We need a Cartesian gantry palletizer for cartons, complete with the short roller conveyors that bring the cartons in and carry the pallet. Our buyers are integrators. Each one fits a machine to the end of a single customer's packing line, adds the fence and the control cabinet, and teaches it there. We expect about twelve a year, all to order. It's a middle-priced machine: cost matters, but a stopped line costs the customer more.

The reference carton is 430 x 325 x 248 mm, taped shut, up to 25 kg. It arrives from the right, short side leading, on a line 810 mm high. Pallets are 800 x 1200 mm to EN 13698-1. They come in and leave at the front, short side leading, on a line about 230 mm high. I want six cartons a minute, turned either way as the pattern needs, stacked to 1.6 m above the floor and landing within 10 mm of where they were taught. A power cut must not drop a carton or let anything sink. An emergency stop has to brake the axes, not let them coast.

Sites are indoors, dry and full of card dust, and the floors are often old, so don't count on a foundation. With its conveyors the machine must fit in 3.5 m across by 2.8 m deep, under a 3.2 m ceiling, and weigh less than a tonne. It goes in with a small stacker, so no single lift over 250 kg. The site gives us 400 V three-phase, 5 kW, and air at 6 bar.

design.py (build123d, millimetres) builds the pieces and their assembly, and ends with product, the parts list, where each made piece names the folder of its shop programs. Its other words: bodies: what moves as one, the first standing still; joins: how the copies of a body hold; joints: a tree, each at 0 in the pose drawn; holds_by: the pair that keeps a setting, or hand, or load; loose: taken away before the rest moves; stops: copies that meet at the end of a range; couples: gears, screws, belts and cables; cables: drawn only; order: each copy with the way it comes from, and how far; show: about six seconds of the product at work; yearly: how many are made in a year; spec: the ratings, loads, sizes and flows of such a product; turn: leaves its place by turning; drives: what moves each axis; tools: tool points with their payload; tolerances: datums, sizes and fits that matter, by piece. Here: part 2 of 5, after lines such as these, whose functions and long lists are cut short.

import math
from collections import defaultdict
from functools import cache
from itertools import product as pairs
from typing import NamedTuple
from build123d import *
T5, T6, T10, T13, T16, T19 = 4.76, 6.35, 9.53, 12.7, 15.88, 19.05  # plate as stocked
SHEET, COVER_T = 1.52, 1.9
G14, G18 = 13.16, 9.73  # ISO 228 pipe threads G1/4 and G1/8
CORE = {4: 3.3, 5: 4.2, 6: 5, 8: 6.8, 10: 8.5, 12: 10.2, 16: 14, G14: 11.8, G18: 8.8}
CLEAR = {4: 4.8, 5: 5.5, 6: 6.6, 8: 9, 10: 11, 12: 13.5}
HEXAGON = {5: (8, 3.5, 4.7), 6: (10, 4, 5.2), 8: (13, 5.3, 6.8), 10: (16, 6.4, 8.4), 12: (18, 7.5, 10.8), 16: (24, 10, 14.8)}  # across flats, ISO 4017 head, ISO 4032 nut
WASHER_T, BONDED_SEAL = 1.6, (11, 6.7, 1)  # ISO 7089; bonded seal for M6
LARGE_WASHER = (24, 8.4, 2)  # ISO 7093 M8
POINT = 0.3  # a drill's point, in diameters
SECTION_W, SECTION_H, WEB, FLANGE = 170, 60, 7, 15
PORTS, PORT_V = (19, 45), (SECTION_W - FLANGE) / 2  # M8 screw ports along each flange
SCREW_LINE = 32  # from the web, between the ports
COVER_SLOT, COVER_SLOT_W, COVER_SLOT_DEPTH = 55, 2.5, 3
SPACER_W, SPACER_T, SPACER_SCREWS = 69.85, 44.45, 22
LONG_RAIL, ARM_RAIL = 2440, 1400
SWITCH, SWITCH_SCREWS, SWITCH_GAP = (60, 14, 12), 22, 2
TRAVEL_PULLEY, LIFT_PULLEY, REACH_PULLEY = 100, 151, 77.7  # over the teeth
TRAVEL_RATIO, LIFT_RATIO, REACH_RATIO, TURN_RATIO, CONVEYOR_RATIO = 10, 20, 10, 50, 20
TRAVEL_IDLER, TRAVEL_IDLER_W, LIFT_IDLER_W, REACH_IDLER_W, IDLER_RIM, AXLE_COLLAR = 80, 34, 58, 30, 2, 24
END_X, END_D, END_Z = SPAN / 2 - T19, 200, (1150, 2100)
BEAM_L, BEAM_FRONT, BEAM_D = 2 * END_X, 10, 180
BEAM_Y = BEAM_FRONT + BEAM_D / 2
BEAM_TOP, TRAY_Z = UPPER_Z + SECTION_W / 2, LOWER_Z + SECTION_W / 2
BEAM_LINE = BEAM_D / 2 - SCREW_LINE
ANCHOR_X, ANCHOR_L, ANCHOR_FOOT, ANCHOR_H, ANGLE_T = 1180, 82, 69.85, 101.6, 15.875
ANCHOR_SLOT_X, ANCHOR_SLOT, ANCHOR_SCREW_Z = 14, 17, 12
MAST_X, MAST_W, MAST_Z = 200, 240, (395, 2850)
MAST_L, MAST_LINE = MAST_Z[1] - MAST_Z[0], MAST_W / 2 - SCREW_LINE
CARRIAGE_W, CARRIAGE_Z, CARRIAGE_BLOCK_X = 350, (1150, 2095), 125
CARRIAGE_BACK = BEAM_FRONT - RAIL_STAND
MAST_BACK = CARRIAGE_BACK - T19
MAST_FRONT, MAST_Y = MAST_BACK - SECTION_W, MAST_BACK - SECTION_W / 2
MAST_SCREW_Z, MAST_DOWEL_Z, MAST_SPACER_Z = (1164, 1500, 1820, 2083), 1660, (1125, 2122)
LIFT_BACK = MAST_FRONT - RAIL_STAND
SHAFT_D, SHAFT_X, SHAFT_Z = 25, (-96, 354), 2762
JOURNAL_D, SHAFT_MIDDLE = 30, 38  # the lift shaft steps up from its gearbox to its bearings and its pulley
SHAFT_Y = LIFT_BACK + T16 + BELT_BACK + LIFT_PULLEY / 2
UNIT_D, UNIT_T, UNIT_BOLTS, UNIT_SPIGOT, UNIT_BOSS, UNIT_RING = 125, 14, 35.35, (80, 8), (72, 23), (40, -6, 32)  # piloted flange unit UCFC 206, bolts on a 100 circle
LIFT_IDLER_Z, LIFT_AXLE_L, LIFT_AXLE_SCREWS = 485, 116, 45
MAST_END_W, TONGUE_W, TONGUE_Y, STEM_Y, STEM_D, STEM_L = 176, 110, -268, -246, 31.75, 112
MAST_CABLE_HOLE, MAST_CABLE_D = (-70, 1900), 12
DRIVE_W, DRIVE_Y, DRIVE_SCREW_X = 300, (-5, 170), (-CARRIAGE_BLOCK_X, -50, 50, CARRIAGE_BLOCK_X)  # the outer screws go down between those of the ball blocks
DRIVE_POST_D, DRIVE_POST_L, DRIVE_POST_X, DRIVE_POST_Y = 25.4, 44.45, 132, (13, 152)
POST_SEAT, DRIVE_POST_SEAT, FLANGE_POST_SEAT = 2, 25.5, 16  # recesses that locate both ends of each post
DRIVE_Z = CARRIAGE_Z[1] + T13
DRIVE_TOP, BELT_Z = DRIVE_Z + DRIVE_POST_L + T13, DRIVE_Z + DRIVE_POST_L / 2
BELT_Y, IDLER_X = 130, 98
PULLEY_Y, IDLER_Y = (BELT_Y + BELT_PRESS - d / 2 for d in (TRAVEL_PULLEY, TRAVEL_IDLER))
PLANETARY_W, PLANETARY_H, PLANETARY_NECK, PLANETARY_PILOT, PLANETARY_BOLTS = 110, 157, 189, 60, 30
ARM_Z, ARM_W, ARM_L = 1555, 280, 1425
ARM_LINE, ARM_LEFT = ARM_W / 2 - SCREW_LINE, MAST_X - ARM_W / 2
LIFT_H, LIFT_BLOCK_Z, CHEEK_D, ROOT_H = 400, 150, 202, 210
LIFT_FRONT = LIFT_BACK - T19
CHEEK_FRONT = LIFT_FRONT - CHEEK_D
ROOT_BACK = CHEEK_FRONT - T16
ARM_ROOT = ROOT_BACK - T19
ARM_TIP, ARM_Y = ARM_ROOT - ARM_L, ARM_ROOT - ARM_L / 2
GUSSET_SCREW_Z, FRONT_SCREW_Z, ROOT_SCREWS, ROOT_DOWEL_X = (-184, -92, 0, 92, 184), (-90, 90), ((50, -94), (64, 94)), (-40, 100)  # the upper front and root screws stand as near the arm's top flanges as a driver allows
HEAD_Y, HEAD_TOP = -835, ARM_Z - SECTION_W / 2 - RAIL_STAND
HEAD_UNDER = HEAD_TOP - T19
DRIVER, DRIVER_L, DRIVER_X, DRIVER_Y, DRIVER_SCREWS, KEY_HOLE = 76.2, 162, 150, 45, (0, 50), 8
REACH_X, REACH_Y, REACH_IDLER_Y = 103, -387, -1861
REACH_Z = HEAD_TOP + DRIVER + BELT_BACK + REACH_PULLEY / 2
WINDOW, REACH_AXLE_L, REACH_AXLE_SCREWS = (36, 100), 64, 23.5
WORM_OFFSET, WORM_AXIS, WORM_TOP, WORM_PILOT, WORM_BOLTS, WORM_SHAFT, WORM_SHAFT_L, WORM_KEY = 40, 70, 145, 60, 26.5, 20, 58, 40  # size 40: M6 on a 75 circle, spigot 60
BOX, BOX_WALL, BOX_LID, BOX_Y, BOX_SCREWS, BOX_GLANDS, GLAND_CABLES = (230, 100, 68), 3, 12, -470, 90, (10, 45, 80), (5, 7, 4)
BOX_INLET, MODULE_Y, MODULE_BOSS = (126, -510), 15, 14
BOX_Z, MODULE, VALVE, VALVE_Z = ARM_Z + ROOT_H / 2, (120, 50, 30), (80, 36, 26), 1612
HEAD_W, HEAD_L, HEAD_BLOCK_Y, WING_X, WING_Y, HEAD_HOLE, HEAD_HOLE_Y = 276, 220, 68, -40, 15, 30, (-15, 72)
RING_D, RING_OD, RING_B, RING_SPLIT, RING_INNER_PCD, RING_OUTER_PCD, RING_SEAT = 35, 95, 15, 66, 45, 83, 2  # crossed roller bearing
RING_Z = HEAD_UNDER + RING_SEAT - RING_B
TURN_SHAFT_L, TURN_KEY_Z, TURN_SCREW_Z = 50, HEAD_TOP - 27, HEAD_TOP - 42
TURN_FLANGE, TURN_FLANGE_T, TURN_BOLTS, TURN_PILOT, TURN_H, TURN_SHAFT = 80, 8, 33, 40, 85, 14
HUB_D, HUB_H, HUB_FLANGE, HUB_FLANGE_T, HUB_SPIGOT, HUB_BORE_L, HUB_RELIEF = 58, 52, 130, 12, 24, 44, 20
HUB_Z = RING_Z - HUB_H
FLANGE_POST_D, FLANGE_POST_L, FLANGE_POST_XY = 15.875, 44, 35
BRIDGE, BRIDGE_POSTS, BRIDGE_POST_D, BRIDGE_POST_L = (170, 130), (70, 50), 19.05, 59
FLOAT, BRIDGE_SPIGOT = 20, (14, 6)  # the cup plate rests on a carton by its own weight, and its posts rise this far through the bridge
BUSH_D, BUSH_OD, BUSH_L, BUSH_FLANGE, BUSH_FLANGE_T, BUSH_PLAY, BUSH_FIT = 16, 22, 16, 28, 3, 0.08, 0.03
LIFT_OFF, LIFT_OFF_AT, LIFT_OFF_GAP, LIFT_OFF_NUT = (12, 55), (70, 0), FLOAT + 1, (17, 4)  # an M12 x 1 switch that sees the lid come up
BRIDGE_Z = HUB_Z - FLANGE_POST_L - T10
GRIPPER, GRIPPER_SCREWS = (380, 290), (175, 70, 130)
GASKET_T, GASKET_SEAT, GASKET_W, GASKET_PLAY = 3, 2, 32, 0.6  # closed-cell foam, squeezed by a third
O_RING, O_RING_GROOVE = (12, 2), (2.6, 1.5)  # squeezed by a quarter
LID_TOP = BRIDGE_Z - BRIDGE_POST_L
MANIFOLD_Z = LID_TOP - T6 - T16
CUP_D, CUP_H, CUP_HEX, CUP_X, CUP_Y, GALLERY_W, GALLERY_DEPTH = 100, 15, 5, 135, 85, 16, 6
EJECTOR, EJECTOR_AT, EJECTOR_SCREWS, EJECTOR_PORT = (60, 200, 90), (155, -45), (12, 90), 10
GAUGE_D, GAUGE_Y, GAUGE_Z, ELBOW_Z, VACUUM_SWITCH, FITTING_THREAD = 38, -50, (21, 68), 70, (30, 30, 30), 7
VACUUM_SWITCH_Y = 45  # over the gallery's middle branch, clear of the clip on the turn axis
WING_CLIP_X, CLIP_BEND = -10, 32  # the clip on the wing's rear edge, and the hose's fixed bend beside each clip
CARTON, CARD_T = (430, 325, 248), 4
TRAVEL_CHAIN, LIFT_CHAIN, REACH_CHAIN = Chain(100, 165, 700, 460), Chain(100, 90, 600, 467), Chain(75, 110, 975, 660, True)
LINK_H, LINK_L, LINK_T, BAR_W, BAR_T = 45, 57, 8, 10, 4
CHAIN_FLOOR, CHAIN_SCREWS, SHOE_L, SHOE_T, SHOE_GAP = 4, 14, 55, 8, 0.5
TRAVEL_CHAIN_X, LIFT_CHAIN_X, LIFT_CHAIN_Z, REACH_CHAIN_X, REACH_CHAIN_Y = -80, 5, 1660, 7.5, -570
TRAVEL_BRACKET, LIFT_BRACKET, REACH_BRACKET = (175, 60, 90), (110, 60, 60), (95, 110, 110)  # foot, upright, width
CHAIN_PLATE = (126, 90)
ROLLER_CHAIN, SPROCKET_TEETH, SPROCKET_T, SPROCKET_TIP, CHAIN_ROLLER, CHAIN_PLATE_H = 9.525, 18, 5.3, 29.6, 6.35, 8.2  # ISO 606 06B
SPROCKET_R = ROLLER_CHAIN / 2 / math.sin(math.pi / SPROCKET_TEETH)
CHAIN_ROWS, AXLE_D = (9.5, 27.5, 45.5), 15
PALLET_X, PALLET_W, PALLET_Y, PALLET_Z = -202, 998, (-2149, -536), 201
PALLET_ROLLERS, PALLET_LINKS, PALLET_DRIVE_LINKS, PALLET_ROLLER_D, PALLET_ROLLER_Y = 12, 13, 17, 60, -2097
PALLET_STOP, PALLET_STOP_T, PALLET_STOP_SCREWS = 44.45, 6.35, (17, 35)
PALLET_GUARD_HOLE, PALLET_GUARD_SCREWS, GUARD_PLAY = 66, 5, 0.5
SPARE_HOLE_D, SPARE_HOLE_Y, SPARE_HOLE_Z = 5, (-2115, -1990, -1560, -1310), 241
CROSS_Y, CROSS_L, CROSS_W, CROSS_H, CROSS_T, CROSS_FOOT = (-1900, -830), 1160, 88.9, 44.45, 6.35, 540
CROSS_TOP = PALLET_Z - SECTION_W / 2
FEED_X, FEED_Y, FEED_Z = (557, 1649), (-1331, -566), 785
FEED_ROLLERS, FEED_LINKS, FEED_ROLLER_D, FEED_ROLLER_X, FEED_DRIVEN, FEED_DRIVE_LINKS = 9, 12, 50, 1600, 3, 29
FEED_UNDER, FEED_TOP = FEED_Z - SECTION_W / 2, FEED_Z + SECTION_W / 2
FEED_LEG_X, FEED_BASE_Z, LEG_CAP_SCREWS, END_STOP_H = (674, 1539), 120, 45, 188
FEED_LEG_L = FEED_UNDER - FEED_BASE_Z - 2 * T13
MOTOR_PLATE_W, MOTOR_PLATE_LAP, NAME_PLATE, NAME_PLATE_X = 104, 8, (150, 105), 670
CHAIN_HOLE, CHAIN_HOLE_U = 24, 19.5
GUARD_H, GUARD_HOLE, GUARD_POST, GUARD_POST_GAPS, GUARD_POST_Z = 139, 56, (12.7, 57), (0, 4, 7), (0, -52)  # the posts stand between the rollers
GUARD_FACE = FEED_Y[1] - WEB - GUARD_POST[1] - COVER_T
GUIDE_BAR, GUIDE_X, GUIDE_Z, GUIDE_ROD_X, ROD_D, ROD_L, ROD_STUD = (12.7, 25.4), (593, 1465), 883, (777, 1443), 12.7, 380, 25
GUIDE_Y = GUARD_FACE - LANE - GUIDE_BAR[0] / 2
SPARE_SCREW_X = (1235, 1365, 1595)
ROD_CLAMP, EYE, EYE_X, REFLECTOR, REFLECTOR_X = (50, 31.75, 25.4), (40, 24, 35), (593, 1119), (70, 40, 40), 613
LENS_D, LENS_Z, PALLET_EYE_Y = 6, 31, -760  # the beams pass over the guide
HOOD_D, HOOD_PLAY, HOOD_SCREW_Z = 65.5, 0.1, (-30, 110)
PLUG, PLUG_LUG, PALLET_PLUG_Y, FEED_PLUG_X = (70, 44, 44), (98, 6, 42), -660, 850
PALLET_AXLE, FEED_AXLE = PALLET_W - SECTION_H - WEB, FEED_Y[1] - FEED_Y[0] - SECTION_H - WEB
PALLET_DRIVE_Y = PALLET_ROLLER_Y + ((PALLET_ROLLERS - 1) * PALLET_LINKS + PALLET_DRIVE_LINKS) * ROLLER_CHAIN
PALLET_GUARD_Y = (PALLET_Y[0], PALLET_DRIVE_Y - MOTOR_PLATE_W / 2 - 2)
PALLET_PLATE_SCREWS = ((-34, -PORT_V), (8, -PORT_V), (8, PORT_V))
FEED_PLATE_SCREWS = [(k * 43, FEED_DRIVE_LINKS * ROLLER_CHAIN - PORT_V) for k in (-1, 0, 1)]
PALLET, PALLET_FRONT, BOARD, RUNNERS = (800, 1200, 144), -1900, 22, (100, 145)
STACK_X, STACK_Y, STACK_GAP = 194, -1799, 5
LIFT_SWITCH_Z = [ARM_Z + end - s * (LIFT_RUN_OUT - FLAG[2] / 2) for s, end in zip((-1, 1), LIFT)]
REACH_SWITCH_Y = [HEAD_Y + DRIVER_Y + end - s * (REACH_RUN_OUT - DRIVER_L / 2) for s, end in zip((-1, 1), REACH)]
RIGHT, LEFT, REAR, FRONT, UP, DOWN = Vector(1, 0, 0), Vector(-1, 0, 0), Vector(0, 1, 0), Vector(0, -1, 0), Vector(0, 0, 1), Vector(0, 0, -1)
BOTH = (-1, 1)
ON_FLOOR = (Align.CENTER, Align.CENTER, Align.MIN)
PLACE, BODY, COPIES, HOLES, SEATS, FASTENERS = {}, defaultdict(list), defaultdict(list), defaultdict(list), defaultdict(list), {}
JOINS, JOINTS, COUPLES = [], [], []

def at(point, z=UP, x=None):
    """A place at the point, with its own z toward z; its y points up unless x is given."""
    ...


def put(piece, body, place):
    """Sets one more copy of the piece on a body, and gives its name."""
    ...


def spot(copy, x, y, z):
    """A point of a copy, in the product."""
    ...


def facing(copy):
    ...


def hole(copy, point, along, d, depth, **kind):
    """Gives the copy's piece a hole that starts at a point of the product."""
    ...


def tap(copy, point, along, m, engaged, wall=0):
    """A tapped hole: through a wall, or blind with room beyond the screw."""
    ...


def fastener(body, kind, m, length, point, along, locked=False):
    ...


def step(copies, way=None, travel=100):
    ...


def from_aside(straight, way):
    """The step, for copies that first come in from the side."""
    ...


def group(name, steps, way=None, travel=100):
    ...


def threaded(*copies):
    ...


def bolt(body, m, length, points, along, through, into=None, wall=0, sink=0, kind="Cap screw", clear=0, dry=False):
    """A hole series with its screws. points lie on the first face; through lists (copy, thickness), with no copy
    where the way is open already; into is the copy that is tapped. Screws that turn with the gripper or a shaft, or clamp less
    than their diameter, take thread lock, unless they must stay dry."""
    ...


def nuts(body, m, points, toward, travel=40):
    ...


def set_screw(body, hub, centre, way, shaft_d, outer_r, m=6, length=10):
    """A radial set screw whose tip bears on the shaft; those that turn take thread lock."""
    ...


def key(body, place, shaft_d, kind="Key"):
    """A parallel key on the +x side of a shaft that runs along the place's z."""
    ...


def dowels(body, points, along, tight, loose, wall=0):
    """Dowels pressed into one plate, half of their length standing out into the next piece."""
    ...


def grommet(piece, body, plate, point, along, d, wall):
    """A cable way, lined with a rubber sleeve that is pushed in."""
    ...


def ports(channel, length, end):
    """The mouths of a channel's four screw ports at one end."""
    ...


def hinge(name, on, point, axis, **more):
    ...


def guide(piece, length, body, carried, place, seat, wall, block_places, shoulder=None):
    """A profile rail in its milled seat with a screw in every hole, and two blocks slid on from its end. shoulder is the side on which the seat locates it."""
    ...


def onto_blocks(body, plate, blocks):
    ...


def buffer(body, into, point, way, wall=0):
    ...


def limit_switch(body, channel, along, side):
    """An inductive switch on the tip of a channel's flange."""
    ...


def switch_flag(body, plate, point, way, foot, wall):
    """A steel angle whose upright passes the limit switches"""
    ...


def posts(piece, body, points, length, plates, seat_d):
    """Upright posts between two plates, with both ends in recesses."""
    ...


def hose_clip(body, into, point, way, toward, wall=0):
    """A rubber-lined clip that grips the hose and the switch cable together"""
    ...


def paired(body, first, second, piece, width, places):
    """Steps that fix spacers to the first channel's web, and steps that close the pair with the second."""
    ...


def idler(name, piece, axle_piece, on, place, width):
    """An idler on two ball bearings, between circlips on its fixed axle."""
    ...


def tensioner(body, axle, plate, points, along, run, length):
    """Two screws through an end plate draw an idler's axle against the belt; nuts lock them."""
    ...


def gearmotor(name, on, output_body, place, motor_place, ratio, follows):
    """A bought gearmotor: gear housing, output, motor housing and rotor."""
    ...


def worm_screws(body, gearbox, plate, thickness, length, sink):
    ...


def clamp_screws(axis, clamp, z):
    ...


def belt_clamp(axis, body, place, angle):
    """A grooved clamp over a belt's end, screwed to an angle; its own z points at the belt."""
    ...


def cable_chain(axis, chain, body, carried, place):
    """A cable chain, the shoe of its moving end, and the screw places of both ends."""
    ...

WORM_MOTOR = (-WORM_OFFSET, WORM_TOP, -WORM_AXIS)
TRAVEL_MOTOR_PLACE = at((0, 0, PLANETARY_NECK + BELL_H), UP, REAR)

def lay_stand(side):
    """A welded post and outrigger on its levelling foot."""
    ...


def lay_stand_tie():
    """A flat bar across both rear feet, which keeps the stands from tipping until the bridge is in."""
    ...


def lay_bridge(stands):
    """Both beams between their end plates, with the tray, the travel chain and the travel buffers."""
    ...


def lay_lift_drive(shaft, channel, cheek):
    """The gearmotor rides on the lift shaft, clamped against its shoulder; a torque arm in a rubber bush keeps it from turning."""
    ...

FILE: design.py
def lay_mast(carriage):
    """The mast, built round the lift shaft, and screwed to the travel carriage from behind."""
    middle, shaft_at = sum(MAST_Z) / 2, lambda x: Vector(x, SHAFT_Y, SHAFT_Z)
    left = put("Left mast channel", "mast", at((MAST_X - MAST_W / 2, MAST_Y, middle), RIGHT, UP))
    right = put("Right mast channel", "mast", at((MAST_X + MAST_W / 2, MAST_Y, middle), LEFT, UP))
    opening, closing = paired("mast", left, right, "Mast spacer", MAST_W, [at((MAST_X, SHAFT_Y, z)) for z in MAST_SPACER_Z])
    shaft, pulley = put("Lift shaft", "lift shaft", at(shaft_at(0), RIGHT)), put("Lift pulley", "lift shaft", at(shaft_at(MAST_X), RIGHT))
    hinge("lift shaft", "mast", shaft_at(MAST_X), RIGHT)
    cheeks, bearings, locks, blocks, rails = [], [], [], [], []
    for s, channel in zip(BOTH, (left, right)):
        out, face = RIGHT * s, shaft_at(MAST_X + s * MAST_W / 2)
        cheeks.append(put("Head cheek", "mast", at(face - out * (WEB + T13 / 2) + LEFT * (T13 / 2), RIGHT)))
        unit = [put("Flange bearing housing", "mast", at(face, out)), put("Flange bearing inner ring", "lift shaft", at(face, out))]
        hole(channel, face, -out, UNIT_SPIGOT[0], WEB)
        points = [spot(unit[0], i * UNIT_BOLTS, j * UNIT_BOLTS, UNIT_T) for i, j in pairs(BOTH, BOTH)]
        screws = bolt("mast", 10, 35, points, -out, [(unit[0], UNIT_T), (channel, WEB)], cheeks[0] if s < 0 else None, T13, kind="Hexagon screw")  # both cheeks are one piece
        bearings.append([step(channel), step(unit, out, 60), step(cheeks[-1], -out), screws])
        locks += [set_screw("lift shaft", unit[1], face + out * (UNIT_RING[2] - 5), way, JOURNAL_D, UNIT_RING[0] / 2, length=6) for way in (UP, DOWN)]
        pair, rail = guide("Long rail", LONG_RAIL, "mast", "arm", at((MAST_X + s * MAST_LINE, MAST_FRONT, middle), FRONT, UP), channel, FLANGE, [ARM_Z + j * LIFT_BLOCK_Z - middle for j in BOTH], out if s < 0 else None)
        blocks += pair
        rails += rail
    hole(cheeks[0], spot(cheeks[0], 0, 0, 0), RIGHT, UNIT_SPIGOT[0] + 1, T13)
    drive, drive_steps = lay_lift_drive(shaft, left, cheeks[0])
    steps = [*bearings[0], grommet("Small grommet", "mast", left, (MAST_X - MAST_W / 2, *MAST_CABLE_HOLE), RIGHT, MAST_CABLE_D, WEB), *(s for z in LIFT_SWITCH_Z for s in limit_switch("mast", left, z - middle, 1)), *opening,
             *group("shaft with pulley", [step(shaft), key("lift shaft", PLACE[pulley], SHAFT_MIDDLE), step(pulley, RIGHT, 200), set_screw("lift shaft", pulley, shaft_at(MAST_X), UP, SHAFT_MIDDLE, LIFT_PULLEY / 2)], RIGHT, 260),
             *group("right mast channel", bearings[1], RIGHT, 150), *closing[1:], *locks, *rails, *drive_steps]
    wheel, axle, idler_steps = idler("lift idler", "Lift idler", "Lift idler axle", "mast", at((MAST_X, SHAFT_Y, LIFT_IDLER_Z), RIGHT), LIFT_IDLER_W)
    buffers = []
    for s, z in zip(BOTH, MAST_Z):
        out = UP * s
        plate = put("Mast foot plate" if s < 0 else "Mast head plate", "mast", at((MAST_X, MAST_Y, z), out, RIGHT * s))
        stem = put("Buffer stem", "mast", at((MAST_X, STEM_Y, z), -out))
        rubber, screwed_in = buffer("mast", stem, (MAST_X, STEM_Y, z - s * STEM_L), -out)
        buffers.append(rubber)
        end = [step(plate), step(stem, -out), bolt("mast", 8, 30, [(MAST_X, STEM_Y, z + s * T13)], -out, [(plate, T13)], stem), screwed_in]
        if s < 0:
            end += tensioner("mast", axle, plate, [(MAST_X + j * LIFT_AXLE_SCREWS, SHAFT_Y, z - T13) for j in BOTH], UP, LIFT_IDLER_Z - z + T13, 120) + group("lift idler", idler_steps, UP, 150)
        steps += group("mast foot" if s < 0 else "mast head", end, out, 200)
        steps += [bolt("mast", 8, 25, [p + out * T13 for p in ports(c, MAST_L, s)[1::2]], -out, [(plate, T13)], c, sink=8.5) for c in (left, right)]
    pins = [dowels("mast", [(MAST_X + s * MAST_LINE, MAST_BACK, MAST_DOWEL_Z)], FRONT, (carriage, T19), c, FLANGE) for s, c in zip(BOTH, (left, right))]
    screws = [bolt("mast", 8, 35, [(MAST_X + s * MAST_LINE, CARRIAGE_BACK, z) for z in MAST_SCREW_Z], FRONT, [(carriage, T19)], c, FLANGE) for s, c in zip(BOTH, (left, right))]
    return blocks, pulley, wheel, drive, buffers, [*pins, *group("mast", steps, FRONT), *screws]


def lay_travel_drive(carriage, seat, ends):
    """A fixed belt, looped between two idlers round the pulley that travels with the mast."""
    base = put("Drive base plate", "mast", at((MAST_X, 0, CARRIAGE_Z[1])))
    top = put("Drive top plate", "mast", at((MAST_X, 0, DRIVE_TOP - T13)))
    drive = gearmotor("Travel", "mast", "travel pulley", at((MAST_X, PULLEY_Y, DRIVE_TOP)), TRAVEL_MOTOR_PLACE, TRAVEL_RATIO, "travel pulley")
    pulley = put("Travel pulley", "travel pulley", at((MAST_X, PULLEY_Y, BELT_Z)))
    hinge("travel pulley", "mast", (MAST_X, PULLEY_Y, BELT_Z), UP)
    hole(top, (MAST_X, PULLEY_Y, DRIVE_TOP), DOWN, PLANETARY_PILOT, T13)
    corners = [(MAST_X + s * DRIVE_POST_X, y) for s, y in pairs(BOTH, DRIVE_POST_Y)]
    axles = [(MAST_X + s * IDLER_X, IDLER_Y) for s in BOTH]
    steps = [step(base), *switch_flag("mast", base, (MAST_X, BEAM_FRONT + SECTION_H + SWITCH[2] + SWITCH_GAP, CARRIAGE_Z[1]), DOWN, REAR, T13),
             posts("Drive post", "mast", [(*p, DRIVE_Z) for p in corners], DRIVE_POST_L, (base, top), DRIVE_POST_SEAT)]
    # The belt is one length. It is drawn as the span between its anchors and the loop that travels
    span, loop = put("Travel belt span", "frame", at((0, BELT_Y, BELT_Z))), put("Travel belt loop", "mast", PLACE[pulley])
    for side, p in zip(("left", "right"), axles):
        wheel, _, idler_steps = idler(f"{side} travel idler", "Travel idler", "Travel idler axle", "mast", at((*p, BELT_Z)), TRAVEL_IDLER_W)
        COUPLES.append({"follows": f"{side} travel idler", "drive": "travel", "between": [wheel, span], "friction": True})
        steps += group(f"{side} travel idler", idler_steps, UP)
    COUPLES.append({"follows": "travel pulley", "drive": "travel", "between": [pulley, span], "friction": True, "crossed": True})
    geared = [step(top), step(drive, UP), bolt("mast", 8, 20, [spot(drive[0], i * PLANETARY_BOLTS, j * PLANETARY_BOLTS, -T13) for i, j in pairs(BOTH, BOTH)], UP, [(top, T13)], drive[0], sink=8.5),
              key("travel pulley", PLACE[pulley], SHAFT_D), step(pulley, DOWN), set_screw("travel pulley", pulley, spot(pulley, 0, 0, 0), FRONT, SHAFT_D, TRAVEL_PULLEY / 2)]
    steps += [*group("travel gearmotor", geared, UP), bolt("mast", 8, 70, [(*p, DRIVE_TOP) for p in corners], DOWN, [(top, T13), (None, DRIVE_POST_L)], base, T13),
              bolt("mast", 8, 70, [(*p, CARRIAGE_Z[1]) for p in axles], UP, [(base, T13), (None, DRIVE_POST_L)], top, T13)]
    steps = [*group("travel drive", steps, UP), bolt("mast", 8, 30, [(MAST_X + x, MAST_BACK + T19 / 2, DRIVE_Z) for x in DRIVE_SCREW_X], DOWN, [(base, T13)], carriage, sink=8.5)]
    clamps = []
    for s, end in zip(BOTH, ends):
        x = s * ANCHOR_X
        anchor = put("Belt anchor", "frame", at((x, BELT_Y - ANGLE_T, BEAM_TOP)))
        slots = [(x + j * ANCHOR_SLOT_X, BEAM_Y + BEAM_LINE, BEAM_TOP + ANGLE_T) for j in BOTH]
        draw = Vector(x - s * ANCHOR_L / 2, BELT_Y - ANGLE_T / 2, BEAM_TOP + ANCHOR_SCREW_Z)
        steps += [step(anchor, UP), step([put("Washer M8", "frame", at(p)) for p in slots], UP),
                  bolt("frame", 8, 30, [Vector(p) + UP * WASHER_T for p in slots], DOWN, [(None, WASHER_T + ANGLE_T)], seat, FLANGE),
                  bolt("frame", 8, 100, [draw], RIGHT * s, [(None, END_X - abs(draw.X))], end, T19)]
        hole(anchor, (x - ANCHOR_L / 2, draw.Y, draw.Z), RIGHT, CLEAR[8], ANCHOR_L)
        clamps += belt_clamp("Travel", "frame", at((x, BELT_Y, BELT_Z), FRONT), anchor)[1]
    return drive, [*steps, threaded(span), threaded(loop), *clamps]


def lay_lift_carriage(blocks, pulley, wheel):
    """The gusseted lift carriage, which carries the reach drive."""
    plate = put("Lift carriage plate", "arm", at((MAST_X, LIFT_BACK, ARM_Z), FRONT))
    gussets = [put(name, "arm", at((x, LIFT_FRONT, ARM_Z), RIGHT)) for name, x in (("Left arm gusset", ARM_LEFT), ("Right arm gusset", ARM_LEFT + ARM_W - T19))]
    front = put("Lift carriage front", "arm", at((MAST_X, CHEEK_FRONT, ARM_Z), FRONT))
    drive = gearmotor("Reach", "arm", "reach pulley", at((ARM_LEFT, REACH_Y, REACH_Z), RIGHT), at(WORM_MOTOR, REAR, LEFT), REACH_RATIO, "reach pulley")
    reach_pulley = put("Reach pulley", "reach pulley", at((REACH_X, REACH_Y, REACH_Z), RIGHT))
    hinge("reach pulley", "arm", (REACH_X, REACH_Y, REACH_Z), RIGHT)
    geared = [step(gussets[0]), step(drive, LEFT), worm_screws("arm", drive[0], gussets[0], T19, 25, 6.5), key("reach pulley", PLACE[drive[0]] * Pos(0, 0, WORM_KEY), WORM_SHAFT), step(reach_pulley, RIGHT),
              set_screw("reach pulley", reach_pulley, spot(reach_pulley, 0, 0, 0), UP, WORM_SHAFT, REACH_PULLEY / 2)]
    pad = put("Lift clamp pad", "arm", at((MAST_X, LIFT_BACK, ARM_Z), REAR, UP))
    clamp = put("Lift belt clamp", "arm", at((MAST_X, LIFT_BACK + T16 + T19, ARM_Z), FRONT, UP))
    clamping = [step(clamp, REAR, 25), bolt("arm", 6, 50, clamp_screws("Lift", clamp, 2 * T19 + T16), REAR, [(plate, T19), (pad, T16)], clamp, T19)]  # left slack until the belt's ends lie in the clamp
    belt = put("Lift belt", "mast", at((MAST_X, SHAFT_Y, LIFT_IDLER_Z), RIGHT, UP))
    COUPLES.extend([{"follows": "lift shaft", "drive": "lift", "between": [clamp, pulley], "belt": belt}, {"follows": "lift idler", "drive": "lift shaft", "between": [pulley, wheel], "belt": belt}])
    lines = [MAST_X + s * (ARM_W - T19) / 2 for s in BOTH]
    steps = [step(plate), *group("reach drive", geared, FRONT), step(gussets[1], FRONT),
             *(bolt("arm", 8, 25, [(MAST_X + s * ARM_W / 2, LIFT_BACK - T19 / 2, ARM_Z + z) for z in GUSSET_SCREW_Z], LEFT * s, [(g, T19)], plate, sink=8.5) for s, g in zip(BOTH, gussets)),
             step(pad, REAR), *clamping, *switch_flag("arm", plate, (MAST_X - MAST_W / 2 + SECTION_H + SWITCH[2] + SWITCH_GAP + T5, LIFT_BACK, ARM_Z), REAR, LEFT, T19)]
    steps = [*group("lift carriage", steps, FRONT), onto_blocks("arm", plate, blocks), threaded(belt), step(front, FRONT),
             *(bolt("arm", 8, 25, [(x, ROOT_BACK, ARM_Z + z) for z in FRONT_SCREW_Z], REAR, [(front, T16)], g, sink=8.5) for x, g in zip(lines, gussets))]
    return plate, gussets[0], front, reach_pulley, drive, steps


def lay_head(blocks):
    """The head carriage with the turn drive, which stands up inside the arm."""
    plate = put("Head carriage", "head", at((MAST_X, HEAD_Y, HEAD_TOP), DOWN))
    drive = gearmotor("Turn", "head", "gripper", at((MAST_X, HEAD_Y, HEAD_TOP)), at((0, 0, TURN_H), UP, REAR), TURN_RATIO, "turn")
    rings = [put("Crossed roller outer ring", "head", at((MAST_X, HEAD_Y, RING_Z))), put("Crossed roller inner ring", "gripper", at((MAST_X, HEAD_Y, RING_Z)))]
    hub = put("Turn hub", "gripper", at((MAST_X, HEAD_Y, HUB_Z)))
    circle = lambda d, z: [(MAST_X + d / 2 * math.cos(a), HEAD_Y + d / 2 * math.sin(a), z) for a in (math.radians(22.5 + 45 * k) for k in range(8))]
    hole(plate, (MAST_X, HEAD_Y, HEAD_UNDER), UP, TURN_PILOT, T19)
    ways = [grommet("Large grommet", "head", plate, (x, HEAD_Y + y, HEAD_TOP), DOWN, HEAD_HOLE, T19) for x, y in zip((REACH_CHAIN_X, MAST_X), HEAD_HOLE_Y)]
    driver = put("Reach belt driver", "head", at((DRIVER_X, HEAD_Y + DRIVER_Y, HEAD_TOP + DRIVER), DOWN, REAR) * Rot(0, 0, 180))
    clamp, clamp_steps = belt_clamp("Reach", "head", at((REACH_X, HEAD_Y + DRIVER_Y, HEAD_TOP + DRIVER), DOWN, REAR), driver)
    clip = hose_clip("head", plate, (WING_CLIP_X, HEAD_Y + WING_Y, HEAD_TOP - T19 / 2), REAR, LEFT)
    steps = [step(plate), *ways, *clip, *group("turn gearmotor", [step(drive), key("gripper", at((MAST_X, HEAD_Y, TURN_KEY_Z)), TURN_SHAFT)], UP),
             bolt("head", 5, 16, [spot(drive[0], i * TURN_BOLTS, j * TURN_BOLTS, TURN_FLANGE_T) for i, j in pairs(BOTH, BOTH)], DOWN, [(drive[0], TURN_FLANGE_T)], plate),
             step(rings, DOWN), bolt("head", 4, 20, circle(RING_OUTER_PCD, RING_Z), UP, [(rings[0], RING_B)], plate, sink=4.4),
             step(hub, DOWN), bolt("gripper", 4, 45, circle(RING_INNER_PCD, HUB_Z), UP, [(hub, HUB_H)], rings[1], RING_B, 18),
             set_screw("gripper", hub, (MAST_X, HEAD_Y, TURN_SCREW_Z), FRONT, TURN_SHAFT, HUB_D / 2)]
    return plate, hub, drive, clamp, [  # the clamp's screws are left slack until the belt's ends lie in it
        *group("reach clamp", [step(driver), *clamp_steps], FRONT, 1300), *group("head", steps, DOWN, 250), onto_blocks("head", plate, blocks),
        bolt("head", 8, 30, [(DRIVER_X - ANGLE_T / 2, HEAD_Y + DRIVER_Y + y, HEAD_UNDER) for y in DRIVER_SCREWS], UP, [(plate, T19)], driver, sink=8.5)]


def lay_arm(front, pulley):
    left = put("Left arm channel", "arm", at((ARM_LEFT, ARM_Y, ARM_Z), RIGHT, REAR))
    right = put("Right arm channel", "arm", at((ARM_LEFT + ARM_W, ARM_Y, ARM_Z), LEFT, REAR))
    root, tip = put("Arm root plate", "arm", at((MAST_X, ARM_ROOT, ARM_Z), REAR)), put("Arm end plate", "arm", at((MAST_X, ARM_TIP, ARM_Z), FRONT))
    blocks, rails = [], []
    for s, channel in zip(BOTH, (left, right)):
        pair, rail = guide("Arm rail", ARM_RAIL, "arm", "head", at((MAST_X + s * ARM_LINE, ARM_Y, ARM_Z - SECTION_W / 2), DOWN, FRONT), channel, FLANGE, [ARM_Y - HEAD_Y + j * HEAD_BLOCK_Y for j in BOTH], LEFT if s < 0 else None)
        blocks += pair
        rails += rail
    plate, hub, drive, clamp, head_steps = lay_head(blocks)
    for point in clamp_screws("Reach", clamp, 0):
        if point.X < ARM_LEFT + SECTION_H:
            hole(left, (point.X, point.Y, ARM_Z + SECTION_W / 2), DOWN, KEY_HOLE, FLANGE)  # lets a straight key reach the belt clamp's screws
    wheel, axle, idler_steps = idler("reach idler", "Reach idler", "Reach idler axle", "arm", at((REACH_X, REACH_IDLER_Y, REACH_Z), RIGHT), REACH_IDLER_W)
    belt = put("Reach belt", "arm", at((REACH_X, REACH_IDLER_Y, REACH_Z), RIGHT))
    COUPLES.extend([{"follows": "reach pulley", "drive": "reach", "between": [clamp, pulley], "belt": belt}, {"follows": "reach idler", "drive": "reach pulley", "between": [pulley, wheel], "belt": belt}])
    (outer, outer_in), (inner, inner_in) = (buffer("arm", p, (MAST_X, y, HEAD_TOP - T19 / 2), way, t) for p, y, way, t in ((tip, ARM_TIP, REAR, T13), (root, ARM_ROOT, FRONT, T19)))
    end = [step(tip), outer_in, *tensioner("arm", axle, tip, [(REACH_X + s * REACH_AXLE_SCREWS, ARM_TIP - T13, REACH_Z) for s in BOTH], REAR, REACH_IDLER_Y - ARM_TIP + T13, 80), *group("reach idler", idler_steps, REAR)]
    steps = [step(left), *(s for y in REACH_SWITCH_Y for s in limit_switch("arm", left, y - ARM_Y, -1)), step(root, REAR), step(right, FRONT),
             *(bolt("arm", 8, 30, [p + REAR * T19 for p in ports(c, ARM_L, 1)], FRONT, [(root, T19)], c, sink=8.5) for c in (left, right)), inner_in, *rails, *head_steps,
             *group("arm end", end, FRONT, 150), *(bolt("arm", 8, 25, [p + FRONT * T13 for p in ports(c, ARM_L, -1)], REAR, [(tip, T13)], c, sink=8.5) for c in (left, right))]
    steps = [dowels("arm", [(MAST_X + x, ROOT_BACK, ARM_Z) for x in ROOT_DOWEL_X], FRONT, (front, T16), root, T19), *group("arm", steps, FRONT),
             bolt("arm", 10, 35, [(MAST_X + s * x, ARM_ROOT, ARM_Z + z) for s, (x, z) in pairs(BOTH, ROOT_SCREWS)], REAR, [(root, T19)], front, T16), threaded(belt)]
    return left, root, plate, hub, drive, (outer, inner), steps

def lay_gripper(hub):
    """A bridge under the hub, and the cup plate that hangs from it on four sliding posts."""
    here = lambda x, y, z: Vector(MAST_X + x, HEAD_Y + y, z)
    bridge, bridge_top = put("Bridge plate", "gripper", at(here(0, 0, BRIDGE_Z))), BRIDGE_Z + T10
    upper, lower = ([(i * a, j * b) for i, j in pairs(BOTH, BOTH)] for a, b in ((FLANGE_POST_XY, FLANGE_POST_XY), BRIDGE_POSTS))
    manifold, gasket, lid = (put(piece, "cup plate", at(here(0, 0, z))) for piece, z in (("Vacuum manifold", MANIFOLD_Z), ("Manifold gasket", MANIFOLD_Z + T16 - GASKET_SEAT), ("Manifold lid", LID_TOP - T6)))
    layers, cups = [(lid, T6)], []
    for x, y in pairs((-CUP_X, 0, CUP_X), (-CUP_Y, CUP_Y)):
        tap(manifold, here(x, y, MANIFOLD_Z), UP, G14, 0, wall=T16 - GALLERY_DEPTH)
        cups.append(step([put(piece, "cup plate", at(here(x, y, MANIFOLD_Z))) for piece in ("Suction cup", "Suction cup fitting")], DOWN, 30))
    ejector, switch = put("Vacuum ejector", "cup plate", at(here(*EJECTOR_AT, LID_TOP))), put("Vacuum switch", "cup plate", at(here(0, VACUUM_SWITCH_Y, LID_TOP)))
    fittings = [*(put("Vacuum gauge", "cup plate", at(spot(ejector, EJECTOR[0] / 2, GAUGE_Y, z), RIGHT)) for z in GAUGE_Z), put("Air elbow", "cup plate", at(spot(ejector, 0, -EJECTOR[1] / 2, ELBOW_Z), FRONT))]
    for fitting in fittings:
        tap(ejector, spot(fitting, 0, 0, 0), -facing(fitting), G18, FITTING_THREAD)
    tap(lid, spot(switch, 0, 0, 0), DOWN, G18, 0, wall=T6)
    hole(lid, here(CUP_X, EJECTOR_AT[1], LID_TOP), DOWN, EJECTOR_PORT, T6)
    seal = put("Ejector O-ring", "cup plate", at(here(CUP_X, EJECTOR_AT[1], LID_TOP + O_RING_GROOVE[1] / 2)))
    far, near, side = GRIPPER_SCREWS
    plate = [step(manifold), *cups, step(gasket, UP), step(lid, UP), bolt("cup plate", 5, 12, [here(x, s * side, LID_TOP) for x, s in pairs((-far, -near, near), BOTH)] + [here(-far, 0, LID_TOP), here(far, side, LID_TOP)], DOWN, layers, manifold, kind="Button screw"),
             step(switch, UP), step(seal, UP), step(ejector, UP), *(step(f, facing(f), 20) for f in fittings),
             bolt("cup plate", 5, 100, [spot(ejector, EJECTOR_SCREWS[0], s * EJECTOR_SCREWS[1], EJECTOR[2]) for s in BOTH], DOWN, [(ejector, EJECTOR[2]), *layers], manifold, sink=5)]
    hung, guides, post_top = [step(bridge)], [], bridge_top + BUSH_FLANGE_T
    for x, y in lower:
        bush, post, washer = (put(piece, body, at(here(x, y, z))) for piece, body, z in (("Bridge bush", "gripper", bridge_top), ("Bridge post", "cup plate", LID_TOP), ("Large washer M8", "cup plate", post_top)))
        hole(bridge, here(x, y, bridge_top), DOWN, BUSH_OD - BUSH_FIT, T10, reamed=True)
        hole(lid, here(x, y, LID_TOP), DOWN, BRIDGE_SPIGOT[0], T6, reamed=True)
        JOINS.append([bush, bridge, "press"])
        guides.append((bush, post, washer))
        hung += [step(bush, UP, 30), step(post, DOWN), step(washer, UP, 20), bolt("cup plate", 8, 20, [spot(washer, 0, 0, LARGE_WASHER[2])], DOWN, [(None, LARGE_WASHER[2])], post, kind="Hexagon screw")]
    sensor, nut = put("Lift-off switch", "gripper", at(here(*LIFT_OFF_AT, BRIDGE_Z))), put("Lift-off switch nut", "gripper", at(here(*LIFT_OFF_AT, bridge_top)))
    hole(bridge, spot(nut, 0, 0, 0), DOWN, LIFT_OFF[0] + 0.5, T10)
    hung += hose_clip("gripper", bridge, here(0, 0, BRIDGE_Z), DOWN, FRONT, T10)
    hung += [step(sensor, DOWN), step(nut, UP, 30), posts("Flange post", "gripper", [here(x, y, bridge_top) for x, y in upper], FLANGE_POST_L, (bridge, hub), FLANGE_POST_SEAT)]
    screws = [bolt("cup plate", 8, 30, [spot(post, 0, 0, MANIFOLD_Z - LID_TOP)], UP, [(manifold, T16), (None, T6 - BRIDGE_SPIGOT[1])], post, kind="Button screw") for _, post, _ in guides]
    return manifold, guides[0], [*group("gripper bridge", hung, DOWN), bolt("gripper", 8, 65, [here(x, y, BRIDGE_Z) for x, y in upper], UP, [(bridge, T10), (None, FLANGE_POST_L)], hub, HUB_FLANGE_T),
                                 *group("gripper plate", plate, DOWN, 120), *screws]


def lay_lift_chain(carriage, gusset):
    links, shoe, floor, shoe_screws = cable_chain("Lift", LIFT_CHAIN, "mast", "arm", at((LIFT_CHAIN_X, MAST_BACK - T5 - LINK_H / 2, LIFT_CHAIN_Z), LEFT, DOWN))
    plate = put("Lift chain plate", "mast", at((MAST_X - MAST_W / 2 - 4 - CHAIN_PLATE[0] / 2, MAST_BACK, LIFT_CHAIN_Z - CHAIN_PLATE[1] / 2), FRONT))
    bracket = put("Lift chain bracket", "arm", at((ARM_LEFT, *list(spot(shoe, 0, 0, SHOE_T))[1:]), FRONT, LEFT))
    early = [step(plate, FRONT), bolt("mast", 6, 16, [spot(plate, CHAIN_PLATE[0] / 2 - 10, s * 30, T5) for s in BOTH], REAR, [(plate, T5)], carriage, T19),
             step(links, LEFT, 150), bolt("mast", 5, 10, floor, REAR, [(links[0], CHAIN_FLOOR)], plate, T5, kind="Button screw")]
    end, fitting = group("lift chain end", [step(bracket), step(shoe, REAR), bolt("arm", 5, 12, shoe_screws(T5), REAR, [(bracket, T5)], shoe, SHOE_T)], DOWN, 70)
    return early, [end, from_aside(fitting, FRONT), bolt("arm", 6, 16, [spot(bracket, T5, s * 15, LIFT_BRACKET[1] - 12) for s in BOTH], RIGHT, [(bracket, T5)], gusset, T19)]


def lay_arm_services(channel, root, head):
    """The reach chain beside the arm, the air valve, and the box with the input and output module."""
    z = HEAD_TOP + SHOE_T + SHOE_GAP + LINK_H / 2 + 2 * REACH_CHAIN.radius
    links, shoe, floor, shoe_screws = cable_chain("Reach", REACH_CHAIN, "arm", "head", at((REACH_CHAIN_X, REACH_CHAIN_Y, z), RIGHT, FRONT))
    bracket = put("Reach chain bracket", "arm", at((ARM_LEFT, REACH_CHAIN_Y - REACH_BRACKET[2] / 2, z - LINK_H / 2), DOWN, LEFT))
    valve = put("Air valve", "arm", at((ARM_LEFT - T5, spot(bracket, 0, 0, 0).Y, VALVE_Z), LEFT))
    box, lid = put("Junction box", "arm", at((MAST_X, BOX_Y, BOX_Z))), put("Junction box lid", "arm", at((MAST_X, BOX_Y, BOX_Z + BOX[2])))
    module = put("Input and output module", "arm", at((MAST_X, BOX_Y + MODULE_Y, BOX_Z + BOX_WALL + MODULE_BOSS)))
    seats = [Vector(MAST_X + s * BOX_SCREWS, ARM_ROOT + T19 / 2, BOX_Z + BOX_WALL) for s in BOTH]
    return [step(bracket, LEFT), bolt("arm", 6, 12, [spot(bracket, T5, s * 40, REACH_BRACKET[1] - 12) for s in BOTH], RIGHT, [(bracket, T5)], channel, WEB),
            step(valve, LEFT), bolt("arm", 4, 35, [spot(valve, s * 25, 10, VALVE[2]) for s in BOTH], RIGHT, [(valve, VALVE[2]), (bracket, T5)], channel, WEB),
            step([*links, shoe], LEFT, 150), bolt("arm", 5, 10, floor, DOWN, [(links[0], CHAIN_FLOOR)], bracket, T5, kind="Button screw"), bolt("head", 5, 16, shoe_screws(T19), UP, [(head, T19)], shoe, SHOE_T, 10),
            step(box, UP), step([put("Bonded seal", "arm", at(p)) for p in seats], UP),
            bolt("arm", 6, 16, [p + UP * BONDED_SEAL[2] for p in seats], DOWN, [(None, BONDED_SEAL[2]), (box, BOX_WALL)], root, dry=True),  # thread lock would crack the ABS
            step(module, UP), bolt("arm", 4, 16, [spot(module, s * (MODULE[0] / 2 + 6), 0, 6) for s in BOTH], DOWN, [(module, 6)], box),
            step(lid, UP), bolt("arm", 4, 16, [spot(lid, i * (BOX[0] / 2 - 8), j * (BOX[1] / 2 - 8), BOX_LID) for i, j in pairs(BOTH, BOTH)], DOWN, [(lid, BOX_LID)], box, sink=4.5)]


def foot(plate, x, y, top, thickness, lug, open_side):
    """A swivel levelling foot, set between two nuts."""
    hole(plate, (x, y, top), DOWN, CLEAR[12], thickness)
    parts = [put(piece, "frame", at((x, y, 0), UP, lug)) for piece in ("Levelling foot base", "Levelling foot stud")]
    return [*group(f"foot {parts[0].rpartition('-')[2]}", [step(parts), nuts("frame", 12, [(x, y, top - thickness - HEXAGON[12][2])], UP, 150)], DOWN, 150), from_aside(nuts("frame", 12, [(x, y, top)], UP, 85), open_side)]


def end_cap(channel, length, end):
    out = spot(channel, end, 0, 0) - spot(channel, 0, 0, 0)
    cap = put("Conveyor end cap", "frame", at(spot(channel, end * length / 2, 0, SECTION_H / 2), out, facing(channel)))
    return [step(cap, out), bolt("frame", 8, 25, [p + out * T13 for p in ports(channel, length, end)[1::2]], -out, [(cap, T13)], channel, sink=8.5)]


def roller_train(name, pieces, places, length, sides, toward, rows):
    """Rollers on fixed axles, each linked to the next by a loop of chain."""
    shells, steps, screws, chains = [], [], ([], []), []
    for k, (piece, place) in enumerate(zip(pieces, places)):
        body = f"{name.lower()} roller {k + 1}"
        shell, axle = put(piece, body, place), put(f"{name} roller axle", "frame", place)
        way = facing(shell)
        hinge(body, "frame", place.position, way)
        shells.append(shell)
        steps.append(step([shell, axle], way, 150))
        screws[0].append(bolt("frame", 8, 25, [spot(axle, 0, 0, -WEB)], way, [(sides[0], WEB)], axle, kind="Hexagon screw"))
        screws[1].append(bolt("frame", 8, 25, [spot(axle, 0, 0, length + WEB)], -way, [(sides[1], WEB)], axle, kind="Hexagon screw"))
        chains.append(at(spot(shell, 0, 0, rows[k % 2]), way, toward))
    return shells, steps + screws[0], screws[1], chains


def chained(drive, follows, wheels, chain):
    COUPLES.append({"follows": follows, "drive": drive, "between": wheels, "belt": chain})


def conveyor_drive(name, plate, place, row, turned):
    """A worm gearmotor on its plate, with the drive sprocket."""
    drive = gearmotor("Conveyor", "frame", name, place, at(WORM_MOTOR, REAR, UP), CONVEYOR_RATIO, name)
    sprocket = put("Drive sprocket", name, place * Pos(0, 0, row) * Rot(180 * turned, 0, 0))
    hinge(name, "frame", place.position, facing(drive[0]))
    return drive, sprocket, [step(plate), step(drive, -facing(drive[0])), worm_screws("frame", drive[0], plate, T10, 16, 0), key(name, place * Pos(0, 0, WORM_KEY), WORM_SHAFT), step(sprocket, facing(drive[0])),
                             set_screw(name, sprocket, spot(sprocket, 0, 0, -11), spot(sprocket, 0, 1, 0) - spot(sprocket, 0, 0, 0), WORM_SHAFT, 19, length=8)]


def slotted(side, points, along):
    """The screws and washers in a motor plate's slots."""
    washers = [put("Washer M6", "frame", at(p, -along)) for p in points]
    return [step(washers, -along, 20), bolt("frame", 6, 20, [p - along * WASHER_T for p in points], along, [(None, WASHER_T + T10)], side)]


def conveyor_connector(side, point, toward):
    """Where the cabinet's harness plugs into a conveyor, under its frame."""
    connector = put("Conveyor connector", "frame", at(point, DOWN, toward))
    return [step(connector, DOWN, 30), bolt("frame", 5, 16, [spot(connector, s * PLUG_LUG[2], 0, PLUG_LUG[1]) for s in BOTH], UP, [(connector, PLUG_LUG[1])], side, FLANGE)]


def on_flange(piece, size, side, place):
    """A sensor or reflector on top of a conveyor's side."""
    eye = put(piece, "frame", place)
    return [step(eye, UP), bolt("frame", 4, size[2] + 10, [spot(eye, s * (size[0] / 2 - 6), 0, size[2]) for s in BOTH], DOWN, [(eye, size[2])], side, FLANGE)]


def lay_pallet_conveyor():
    """Both sides open to the left. Two notched strips close the one that holds the chains."""
    length, middle, pitch = PALLET_Y[1] - PALLET_Y[0], sum(PALLET_Y) / 2, PALLET_LINKS * ROLLER_CHAIN
    web, top = PALLET_X + PALLET_W / 2, PALLET_Z + SECTION_W / 2
    right = put("Pallet conveyor drive side", "frame", at((web, middle, PALLET_Z), LEFT, REAR))
    left = put("Pallet conveyor idle side", "frame", at((web - PALLET_W + SECTION_H, middle, PALLET_Z), LEFT, REAR))
    lines = [spot(c, 0, 0, SCREW_LINE).X for c in (left, right)]
    for y in SPARE_HOLE_Y:
        hole(right, (web, y, SPARE_HOLE_Z), LEFT, SPARE_HOLE_D, WEB)
    places = [at((web - WEB, PALLET_ROLLER_Y + k * pitch, PALLET_Z), LEFT) for k in range(PALLET_ROLLERS)]
    shells, rollers, closing, chain_places = roller_train("Pallet", ["Pallet roller"] * PALLET_ROLLERS, places, PALLET_AXLE, (right, left), REAR, CHAIN_ROWS[:2])
    plate = put("Pallet motor plate", "frame", at((web - SECTION_H - T10, PALLET_DRIVE_Y, PALLET_Z), RIGHT))
    drive, sprocket, geared = conveyor_drive("pallet feed", plate, PLACE[plate], SECTION_H + T10 - WEB - CHAIN_ROWS[1], True)
    chains, wheels = [put("Pallet roller chain", "frame", p) for p in chain_places[:-1]] + [put("Pallet drive chain", "frame", chain_places[-1])], shells + [sprocket]
    joints = [f"pallet roller {k + 1}" for k in range(PALLET_ROLLERS)] + ["pallet feed"]
    for k in reversed(range(PALLET_ROLLERS)):
        chained(joints[k + 1], joints[k], [wheels[k + 1], wheels[k]], chains[k])
    guarding = []
    for way in (UP, DOWN):
        guard = put("Pallet chain guard", "frame", at((web - SECTION_H - COVER_T / 2, 0, PALLET_Z), REAR.cross(way), REAR) * Pos(0, 0, -COVER_T / 2))
        span = PALLET_GUARD_Y[1] - PALLET_GUARD_Y[0] - 2 * FLANGE
        points = [Vector(web - SECTION_H - COVER_T, PALLET_GUARD_Y[0] + FLANGE + round(span / (PALLET_GUARD_SCREWS - 1)) * k, PALLET_Z) + way * PORT_V for k in range(PALLET_GUARD_SCREWS)]
        guarding += [step(guard, way), bolt("frame", 5, 10, points, RIGHT, [(guard if way == DOWN else None, COVER_T)], right, kind="Button screw")]
    stop = put("Pallet stop", "frame", at((PALLET_X, PALLET_FRONT + PALLET[1], top)))  # sets the pallet's place, and keeps it off the gearmotor
    steps = [step(right), *rollers, *group("pallet drive", geared, LEFT), *slotted(right, [spot(plate, x, y, 0) for x, y in PALLET_PLATE_SCREWS], RIGHT),
             *map(threaded, chains), *guarding, step(left, LEFT), *closing, *(s for c, end in pairs((left, right), BOTH) for s in end_cap(c, length, end)),
             from_aside(step(stop, FRONT, 60), UP), *(bolt("frame", 8, 20, [spot(stop, x - PALLET_X, y, PALLET_STOP_T) for y in PALLET_STOP_SCREWS], DOWN, [(stop, PALLET_STOP_T)], c, FLANGE) for x, c in zip(lines, (left, right))),
             *conveyor_connector(right, (lines[1], PALLET_PLUG_Y, CROSS_TOP), FRONT),
             *on_flange("Diffuse sensor", EYE, right, at((lines[1], PALLET_EYE_Y, top), UP, REAR))]  # tells that the pallet has come to its stop
    for y in CROSS_Y:
        cross = put("Cross member", "frame", at((PALLET_X, y, CROSS_TOP), DOWN))
        steps += [step(cross, DOWN), *(bolt("frame", 8, 20, [(x, y + j * SPACER_SCREWS, CROSS_TOP - CROSS_T) for j in BOTH], UP, [(cross, CROSS_T)], c, FLANGE) for x, c in zip(lines, (left, right)))]
        steps += [part for s in BOTH for part in foot(cross, PALLET_X + s * CROSS_FOOT, y, CROSS_TOP, CROSS_T, RIGHT if s > 0 else FRONT, RIGHT * s)]
    return drive, group("pallet conveyor", steps, FRONT, 1700)


def lay_carton_conveyor():
    """Both sides open to the front, and each is closed by a black strip. The one over the chains stands on posts, and slides off along the rollers."""
    length, middle, pitch = FEED_X[1] - FEED_X[0], sum(FEED_X) / 2, FEED_LINKS * ROLLER_CHAIN
    rear = put("Carton conveyor rear side", "frame", at((middle, FEED_Y[1], FEED_Z), FRONT))
    front = put("Carton conveyor front side", "frame", at((middle, FEED_Y[0] + SECTION_H, FEED_Z), FRONT))
    guard = put("Chain guard", "frame", PLACE[rear] * Pos(0, 0, WEB + GUARD_POST[1]))
    cover = put("Side cover", "frame", PLACE[front] * Pos(0, 0, COVER_SLOT + (COVER_SLOT_W - COVER_T) / 2))
    lines = [FEED_ROLLER_X - k * pitch for k in range(FEED_ROLLERS)]
    pieces = ["Carton drive roller" if k == FEED_DRIVEN else "Carton roller" for k in range(FEED_ROLLERS)]
    shells, rollers, closing, chain_places = roller_train("Carton", pieces, [at((x, FEED_Y[1] - WEB, FEED_Z), FRONT) for x in lines], FEED_AXLE, (rear, front), LEFT, CHAIN_ROWS[1:])
    for x in lines:
        hole(guard, (x, GUARD_FACE, FEED_Z), REAR, GUARD_HOLE, COVER_T)
    standing, guarding = [], [step(guard, FRONT, FEED_AXLE)]
    for k, z in pairs(GUARD_POST_GAPS, GUARD_POST_Z):
        post = put("Guard post", "frame", at((lines[k] - pitch / 2, FEED_Y[1] - WEB, FEED_Z + z), FRONT))
        standing += [step(post, FRONT), bolt("frame", 5, 16, [spot(post, 0, 0, -WEB)], FRONT, [(rear, WEB)], post, kind="Button screw")]
        guarding.append(bolt("frame", 5, 10, [spot(post, 0, 0, GUARD_POST[1] + COVER_T)], REAR, [(guard, COVER_T)], post, kind="Button screw"))
    x, y, z = lines[FEED_DRIVEN], FEED_Y[1] - WEB - CHAIN_ROWS[0], FEED_Z - FEED_DRIVE_LINKS * ROLLER_CHAIN
    plate = put("Carton motor plate", "frame", at((x, FEED_Y[1] - SECTION_H - T10, z), REAR))
    drive, sprocket, geared = conveyor_drive("carton feed", plate, at(spot(plate, 0, 0, 0), REAR, DOWN), SECTION_H + T10 - WEB - CHAIN_ROWS[0], False)
    for s in BOTH:
        hole(rear, (x + s * SPROCKET_R, FEED_Y[1] - CHAIN_HOLE_U, FEED_UNDER), UP, CHAIN_HOLE, FLANGE + 1)
    chains = [put("Carton roller chain", "frame", p) for p in chain_places[:-1]] + [put("Carton drive chain", "frame", at((x, y, z), FRONT, UP))]
    joints = [f"carton roller {k + 1}" for k in range(FEED_ROLLERS)]
    chained("carton feed", joints[FEED_DRIVEN], [sprocket, shells[FEED_DRIVEN]], chains[-1])
    for a, b in [(k + 1, k) for k in reversed(range(FEED_DRIVEN))] + [(k, k + 1) for k in range(FEED_DRIVEN, FEED_ROLLERS - 1)]:
        chained(joints[a], joints[b], [shells[a], shells[b]], chains[min(a, b)])
    name_plate = put("Name plate", "frame", PLACE[cover] * Pos(NAME_PLATE_X - middle, 0, COVER_T))
    JOINS.append([name_plate, cover, "glue"])
    stop = put("Carton end stop", "frame", at((FEED_X[0], sum(FEED_Y) / 2, FEED_UNDER), LEFT))
    steps = [step(rear), *standing, *rollers, *group("carton drive", geared, FRONT), *slotted(rear, [spot(plate, *p, 0) for p in FEED_PLATE_SCREWS], REAR),
             *map(threaded, chains), *guarding, step(front, FRONT), *closing, step(cover, RIGHT, length + 10), step(name_plate, FRONT), step(stop, LEFT)]
    for side in (front, rear):
        steps += [bolt("frame", 8, 25, [p + LEFT * T13 for p in ports(side, length, -1)[1::2]], RIGHT, [(stop, T13)], side, sink=8.5), *end_cap(side, length, 1)]
    for k, x in enumerate(FEED_LEG_X):
        base = put("Leg base plate", "frame", at((x, sum(FEED_Y) / 2, FEED_BASE_Z + T13), DOWN))
        frame, fixing = [step(base)], []
        for y, inward, side in zip(FEED_Y, (REAR, FRONT), (front, rear)):
            leg = put("Conveyor leg", "frame", at((x, y, FEED_BASE_Z + T13 + FEED_LEG_L / 2), inward, UP))
            cap = put("Leg cap", "frame", at(spot(leg, FEED_LEG_L / 2, 0, SECTION_H / 2), UP, inward))
            frame += [step(leg, UP), bolt("frame", 8, 25, [p + DOWN * T13 for p in ports(leg, FEED_LEG_L, -1)], UP, [(base, T13)], leg, sink=8.5),
                      step(cap, UP), bolt("frame", 8, 25, [p + UP * T13 for p in ports(leg, FEED_LEG_L, 1)[::2]], DOWN, [(cap, T13)], leg, sink=8.5)]
            fixing += [from_aside(bolt("frame", 8, 25, [spot(cap, 0, s * LEG_CAP_SCREWS, 0) for s in BOTH], UP, [(cap, T13)], side, FLANGE), inward),
                       *foot(base, x, y + inward.Y * 40, FEED_BASE_Z + T13, T13, RIGHT if k else FRONT, inward)]
        steps += [*group(f"leg frame {k + 1}", frame, DOWN), *fixing]
    line = FEED_Y[0] + SECTION_H - SCREW_LINE
    bar, guiding = put("Carton guide", "frame", at((GUIDE_X[0], GUIDE_Y, GUIDE_Z))), []
    rods = [step(bar)]
    for x in GUIDE_ROD_X:
        clamp, rod = put("Guide clamp", "frame", at((x, line, FEED_TOP))), put("Guide rod", "frame", at((x, GUIDE_Y - GUIDE_BAR[0] / 2, GUIDE_Z), FRONT))
        hole(clamp, (x, line - ROD_CLAMP[1] / 2, GUIDE_Z), REAR, ROD_D + 0.2, ROD_CLAMP[1])
        steps += [step(clamp, UP), bolt("frame", 5, 30, [spot(clamp, s * 17, 0, ROD_CLAMP[2]) for s in BOTH], DOWN, [(clamp, ROD_CLAMP[2])], front, FLANGE, 5.5)]
        face = Vector(x, GUIDE_Y + GUIDE_BAR[0] / 2, GUIDE_Z)
        tap(bar, face, FRONT, 6, 0, wall=GUIDE_BAR[0])
        tap(rod, spot(rod, 0, 0, 0), FRONT, 6, ROD_STUD - GUIDE_BAR[0] + 1)
        rods += [step(fastener("frame", "Set screw", 6, ROD_STUD, face + FRONT, FRONT, True), REAR, 30), step(rod, FRONT)]  # a stud
        guiding.append(set_screw("frame", clamp, (x, line, GUIDE_Z), UP, ROD_D, FEED_TOP + ROD_CLAMP[2] - GUIDE_Z))
    steps += [*group("guide", rods, REAR, 80), *guiding, bolt("frame", 5, 10, [(x, line, FEED_TOP) for x in SPARE_SCREW_X], DOWN, [], front, FLANGE, kind="Button screw")]  # these fill the other places for a clamp or sensor
    for piece, x in zip(("Light barrier", "Diffuse sensor"), EYE_X):
        steps += on_flange(piece, EYE, front, at((x, line, FEED_TOP)))
    steps += on_flange("Reflector", REFLECTOR, rear, at((REFLECTOR_X, FEED_Y[1] - SCREW_LINE, FEED_TOP)))
    hood, edge = put("Drive chain hood", "frame", at(spot(plate, 0, 0, HOOD_D), FRONT)), MOTOR_PLATE_W / 2 + HOOD_PLAY + SHEET
    steps += [step(hood, REAR), *(bolt("frame", 4, 10, [spot(hood, s * edge, z, HOOD_D - T10 / 2) for z in HOOD_SCREW_Z], LEFT * s, [(hood, SHEET), (None, HOOD_PLAY)], plate) for s in BOTH)]
    return drive, group("carton conveyor", steps + conveyor_connector(rear, (FEED_PLUG_X, FEED_Y[1] - SCREW_LINE, FEED_UNDER), RIGHT), UP, 250)


def lay_load():
    """The pallet with its first eight cartons, and the carton on the cups."""
    length, width, height = CARTON
    deck = PALLET_Z + PALLET_ROLLER_D / 2 + PALLET[2]
    pallet = put("Pallet", "load", at((PALLET_X, PALLET_FRONT + PALLET[1] / 2, deck - PALLET[2])))
    left = STACK_X - length - STACK_GAP - width
    across = lambda x, row, layer: at((x + length / 2, STACK_Y + width / 2 + row * (width + STACK_GAP), deck + layer * height))
    along = lambda x, row, layer: at((x + width / 2, STACK_Y + length / 2 + row * (length + STACK_GAP), deck + layer * height), UP, REAR)
    first = [put("Carton", "load", p) for p in [across(STACK_X - length, row, 0) for row in range(3)] + [along(left, row, 0) for row in range(2)]]
    second = [put("Carton", "load", p) for p in (across(left, 0, 1), across(left, 1, 1), along(STACK_X - width, 0, 1))]
    JOINS.extend([carton, pallet, "rests"] for carton in first)
    JOINS.extend([second[a], first[b], "rests"] for a, b in ((0, 3), (0, 0), (1, 3), (1, 4), (1, 1), (2, 0), (2, 1)))
    held = put("Carton", "carton", at((MAST_X, HEAD_Y, MANIFOLD_Z - CUP_H - height)))
    return held, along(STACK_X - width, 1, 1).position, [step(pallet, FRONT, 1300), step(first, UP, 40), step(second, UP, 40), step(held, FRONT, 500)]


(left_post, left_steps), (right_post, right_steps) = lay_stand(-1), lay_stand(1)
tie_steps = lay_stand_tie()
travel_carriage, anchor_seat, end_plates, travel_buffers, bridge_steps = lay_bridge((left_post, right_post))
lift_blocks, lift_pulley, lift_idler, lift_drive, lift_buffers, mast_steps = lay_mast(travel_carriage)
travel_drive, travel_steps = lay_travel_drive(travel_carriage, anchor_seat, end_plates)
lift_plate, left_gusset, lift_front, reach_pulley, reach_drive, lift_steps = lay_lift_carriage(lift_blocks, lift_pulley, lift_idler)
chain_first_steps, chain_end_steps = lay_lift_chain(travel_carriage, left_gusset)
arm_channel, arm_root, head_plate, turn_hub, turn_drive, reach_buffers, arm_steps = lay_arm(lift_front, reach_pulley)
service_steps = lay_arm_services(arm_channel, arm_root, head_plate)
manifold, (float_bush, float_post, float_washer), gripper_steps = lay_gripper(turn_hub)
pallet_drive, pallet_steps = lay_pallet_conveyor()
carton_drive, carton_steps = lay_carton_conveyor()
held_carton, next_place, load_steps = lay_load()
ORDER = [*left_steps, *right_steps, *tie_steps, *bridge_steps, *mast_steps, *travel_steps, *chain_first_steps, *lift_steps, *chain_end_steps, *arm_steps, *service_steps, *gripper_steps, *pallet_steps, *carton_steps, *load_steps]


# ================================================================ pieces that are made
@cache
def hole_shape(d, depth, thread, blind, head, sink):
    """Counterbore, thread, core hole and drill point, along z."""
    core = CORE[d] if thread else d
    with BuildPart(mode=Mode.PRIVATE) as tool:
        for across, deep in ((head, sink), (d, thread), (core, depth * (depth > thread))):
            if deep:
                Cylinder(across / 2, deep, align=ON_FLOOR)
        if blind:
            with Locations((0, 0, depth)):
                Cone(core / 2, 0, POINT * core, align=ON_FLOOR)
    return tool.part


def drill(piece):
    """Cuts the piece's hole series into the part that is being built."""
    if HOLES[piece]:
        add([at(bore.at, Vector(bore.along)) * hole_shape(*bore[2:8]) for bore in HOLES[piece]], mode=Mode.SUBTRACT)
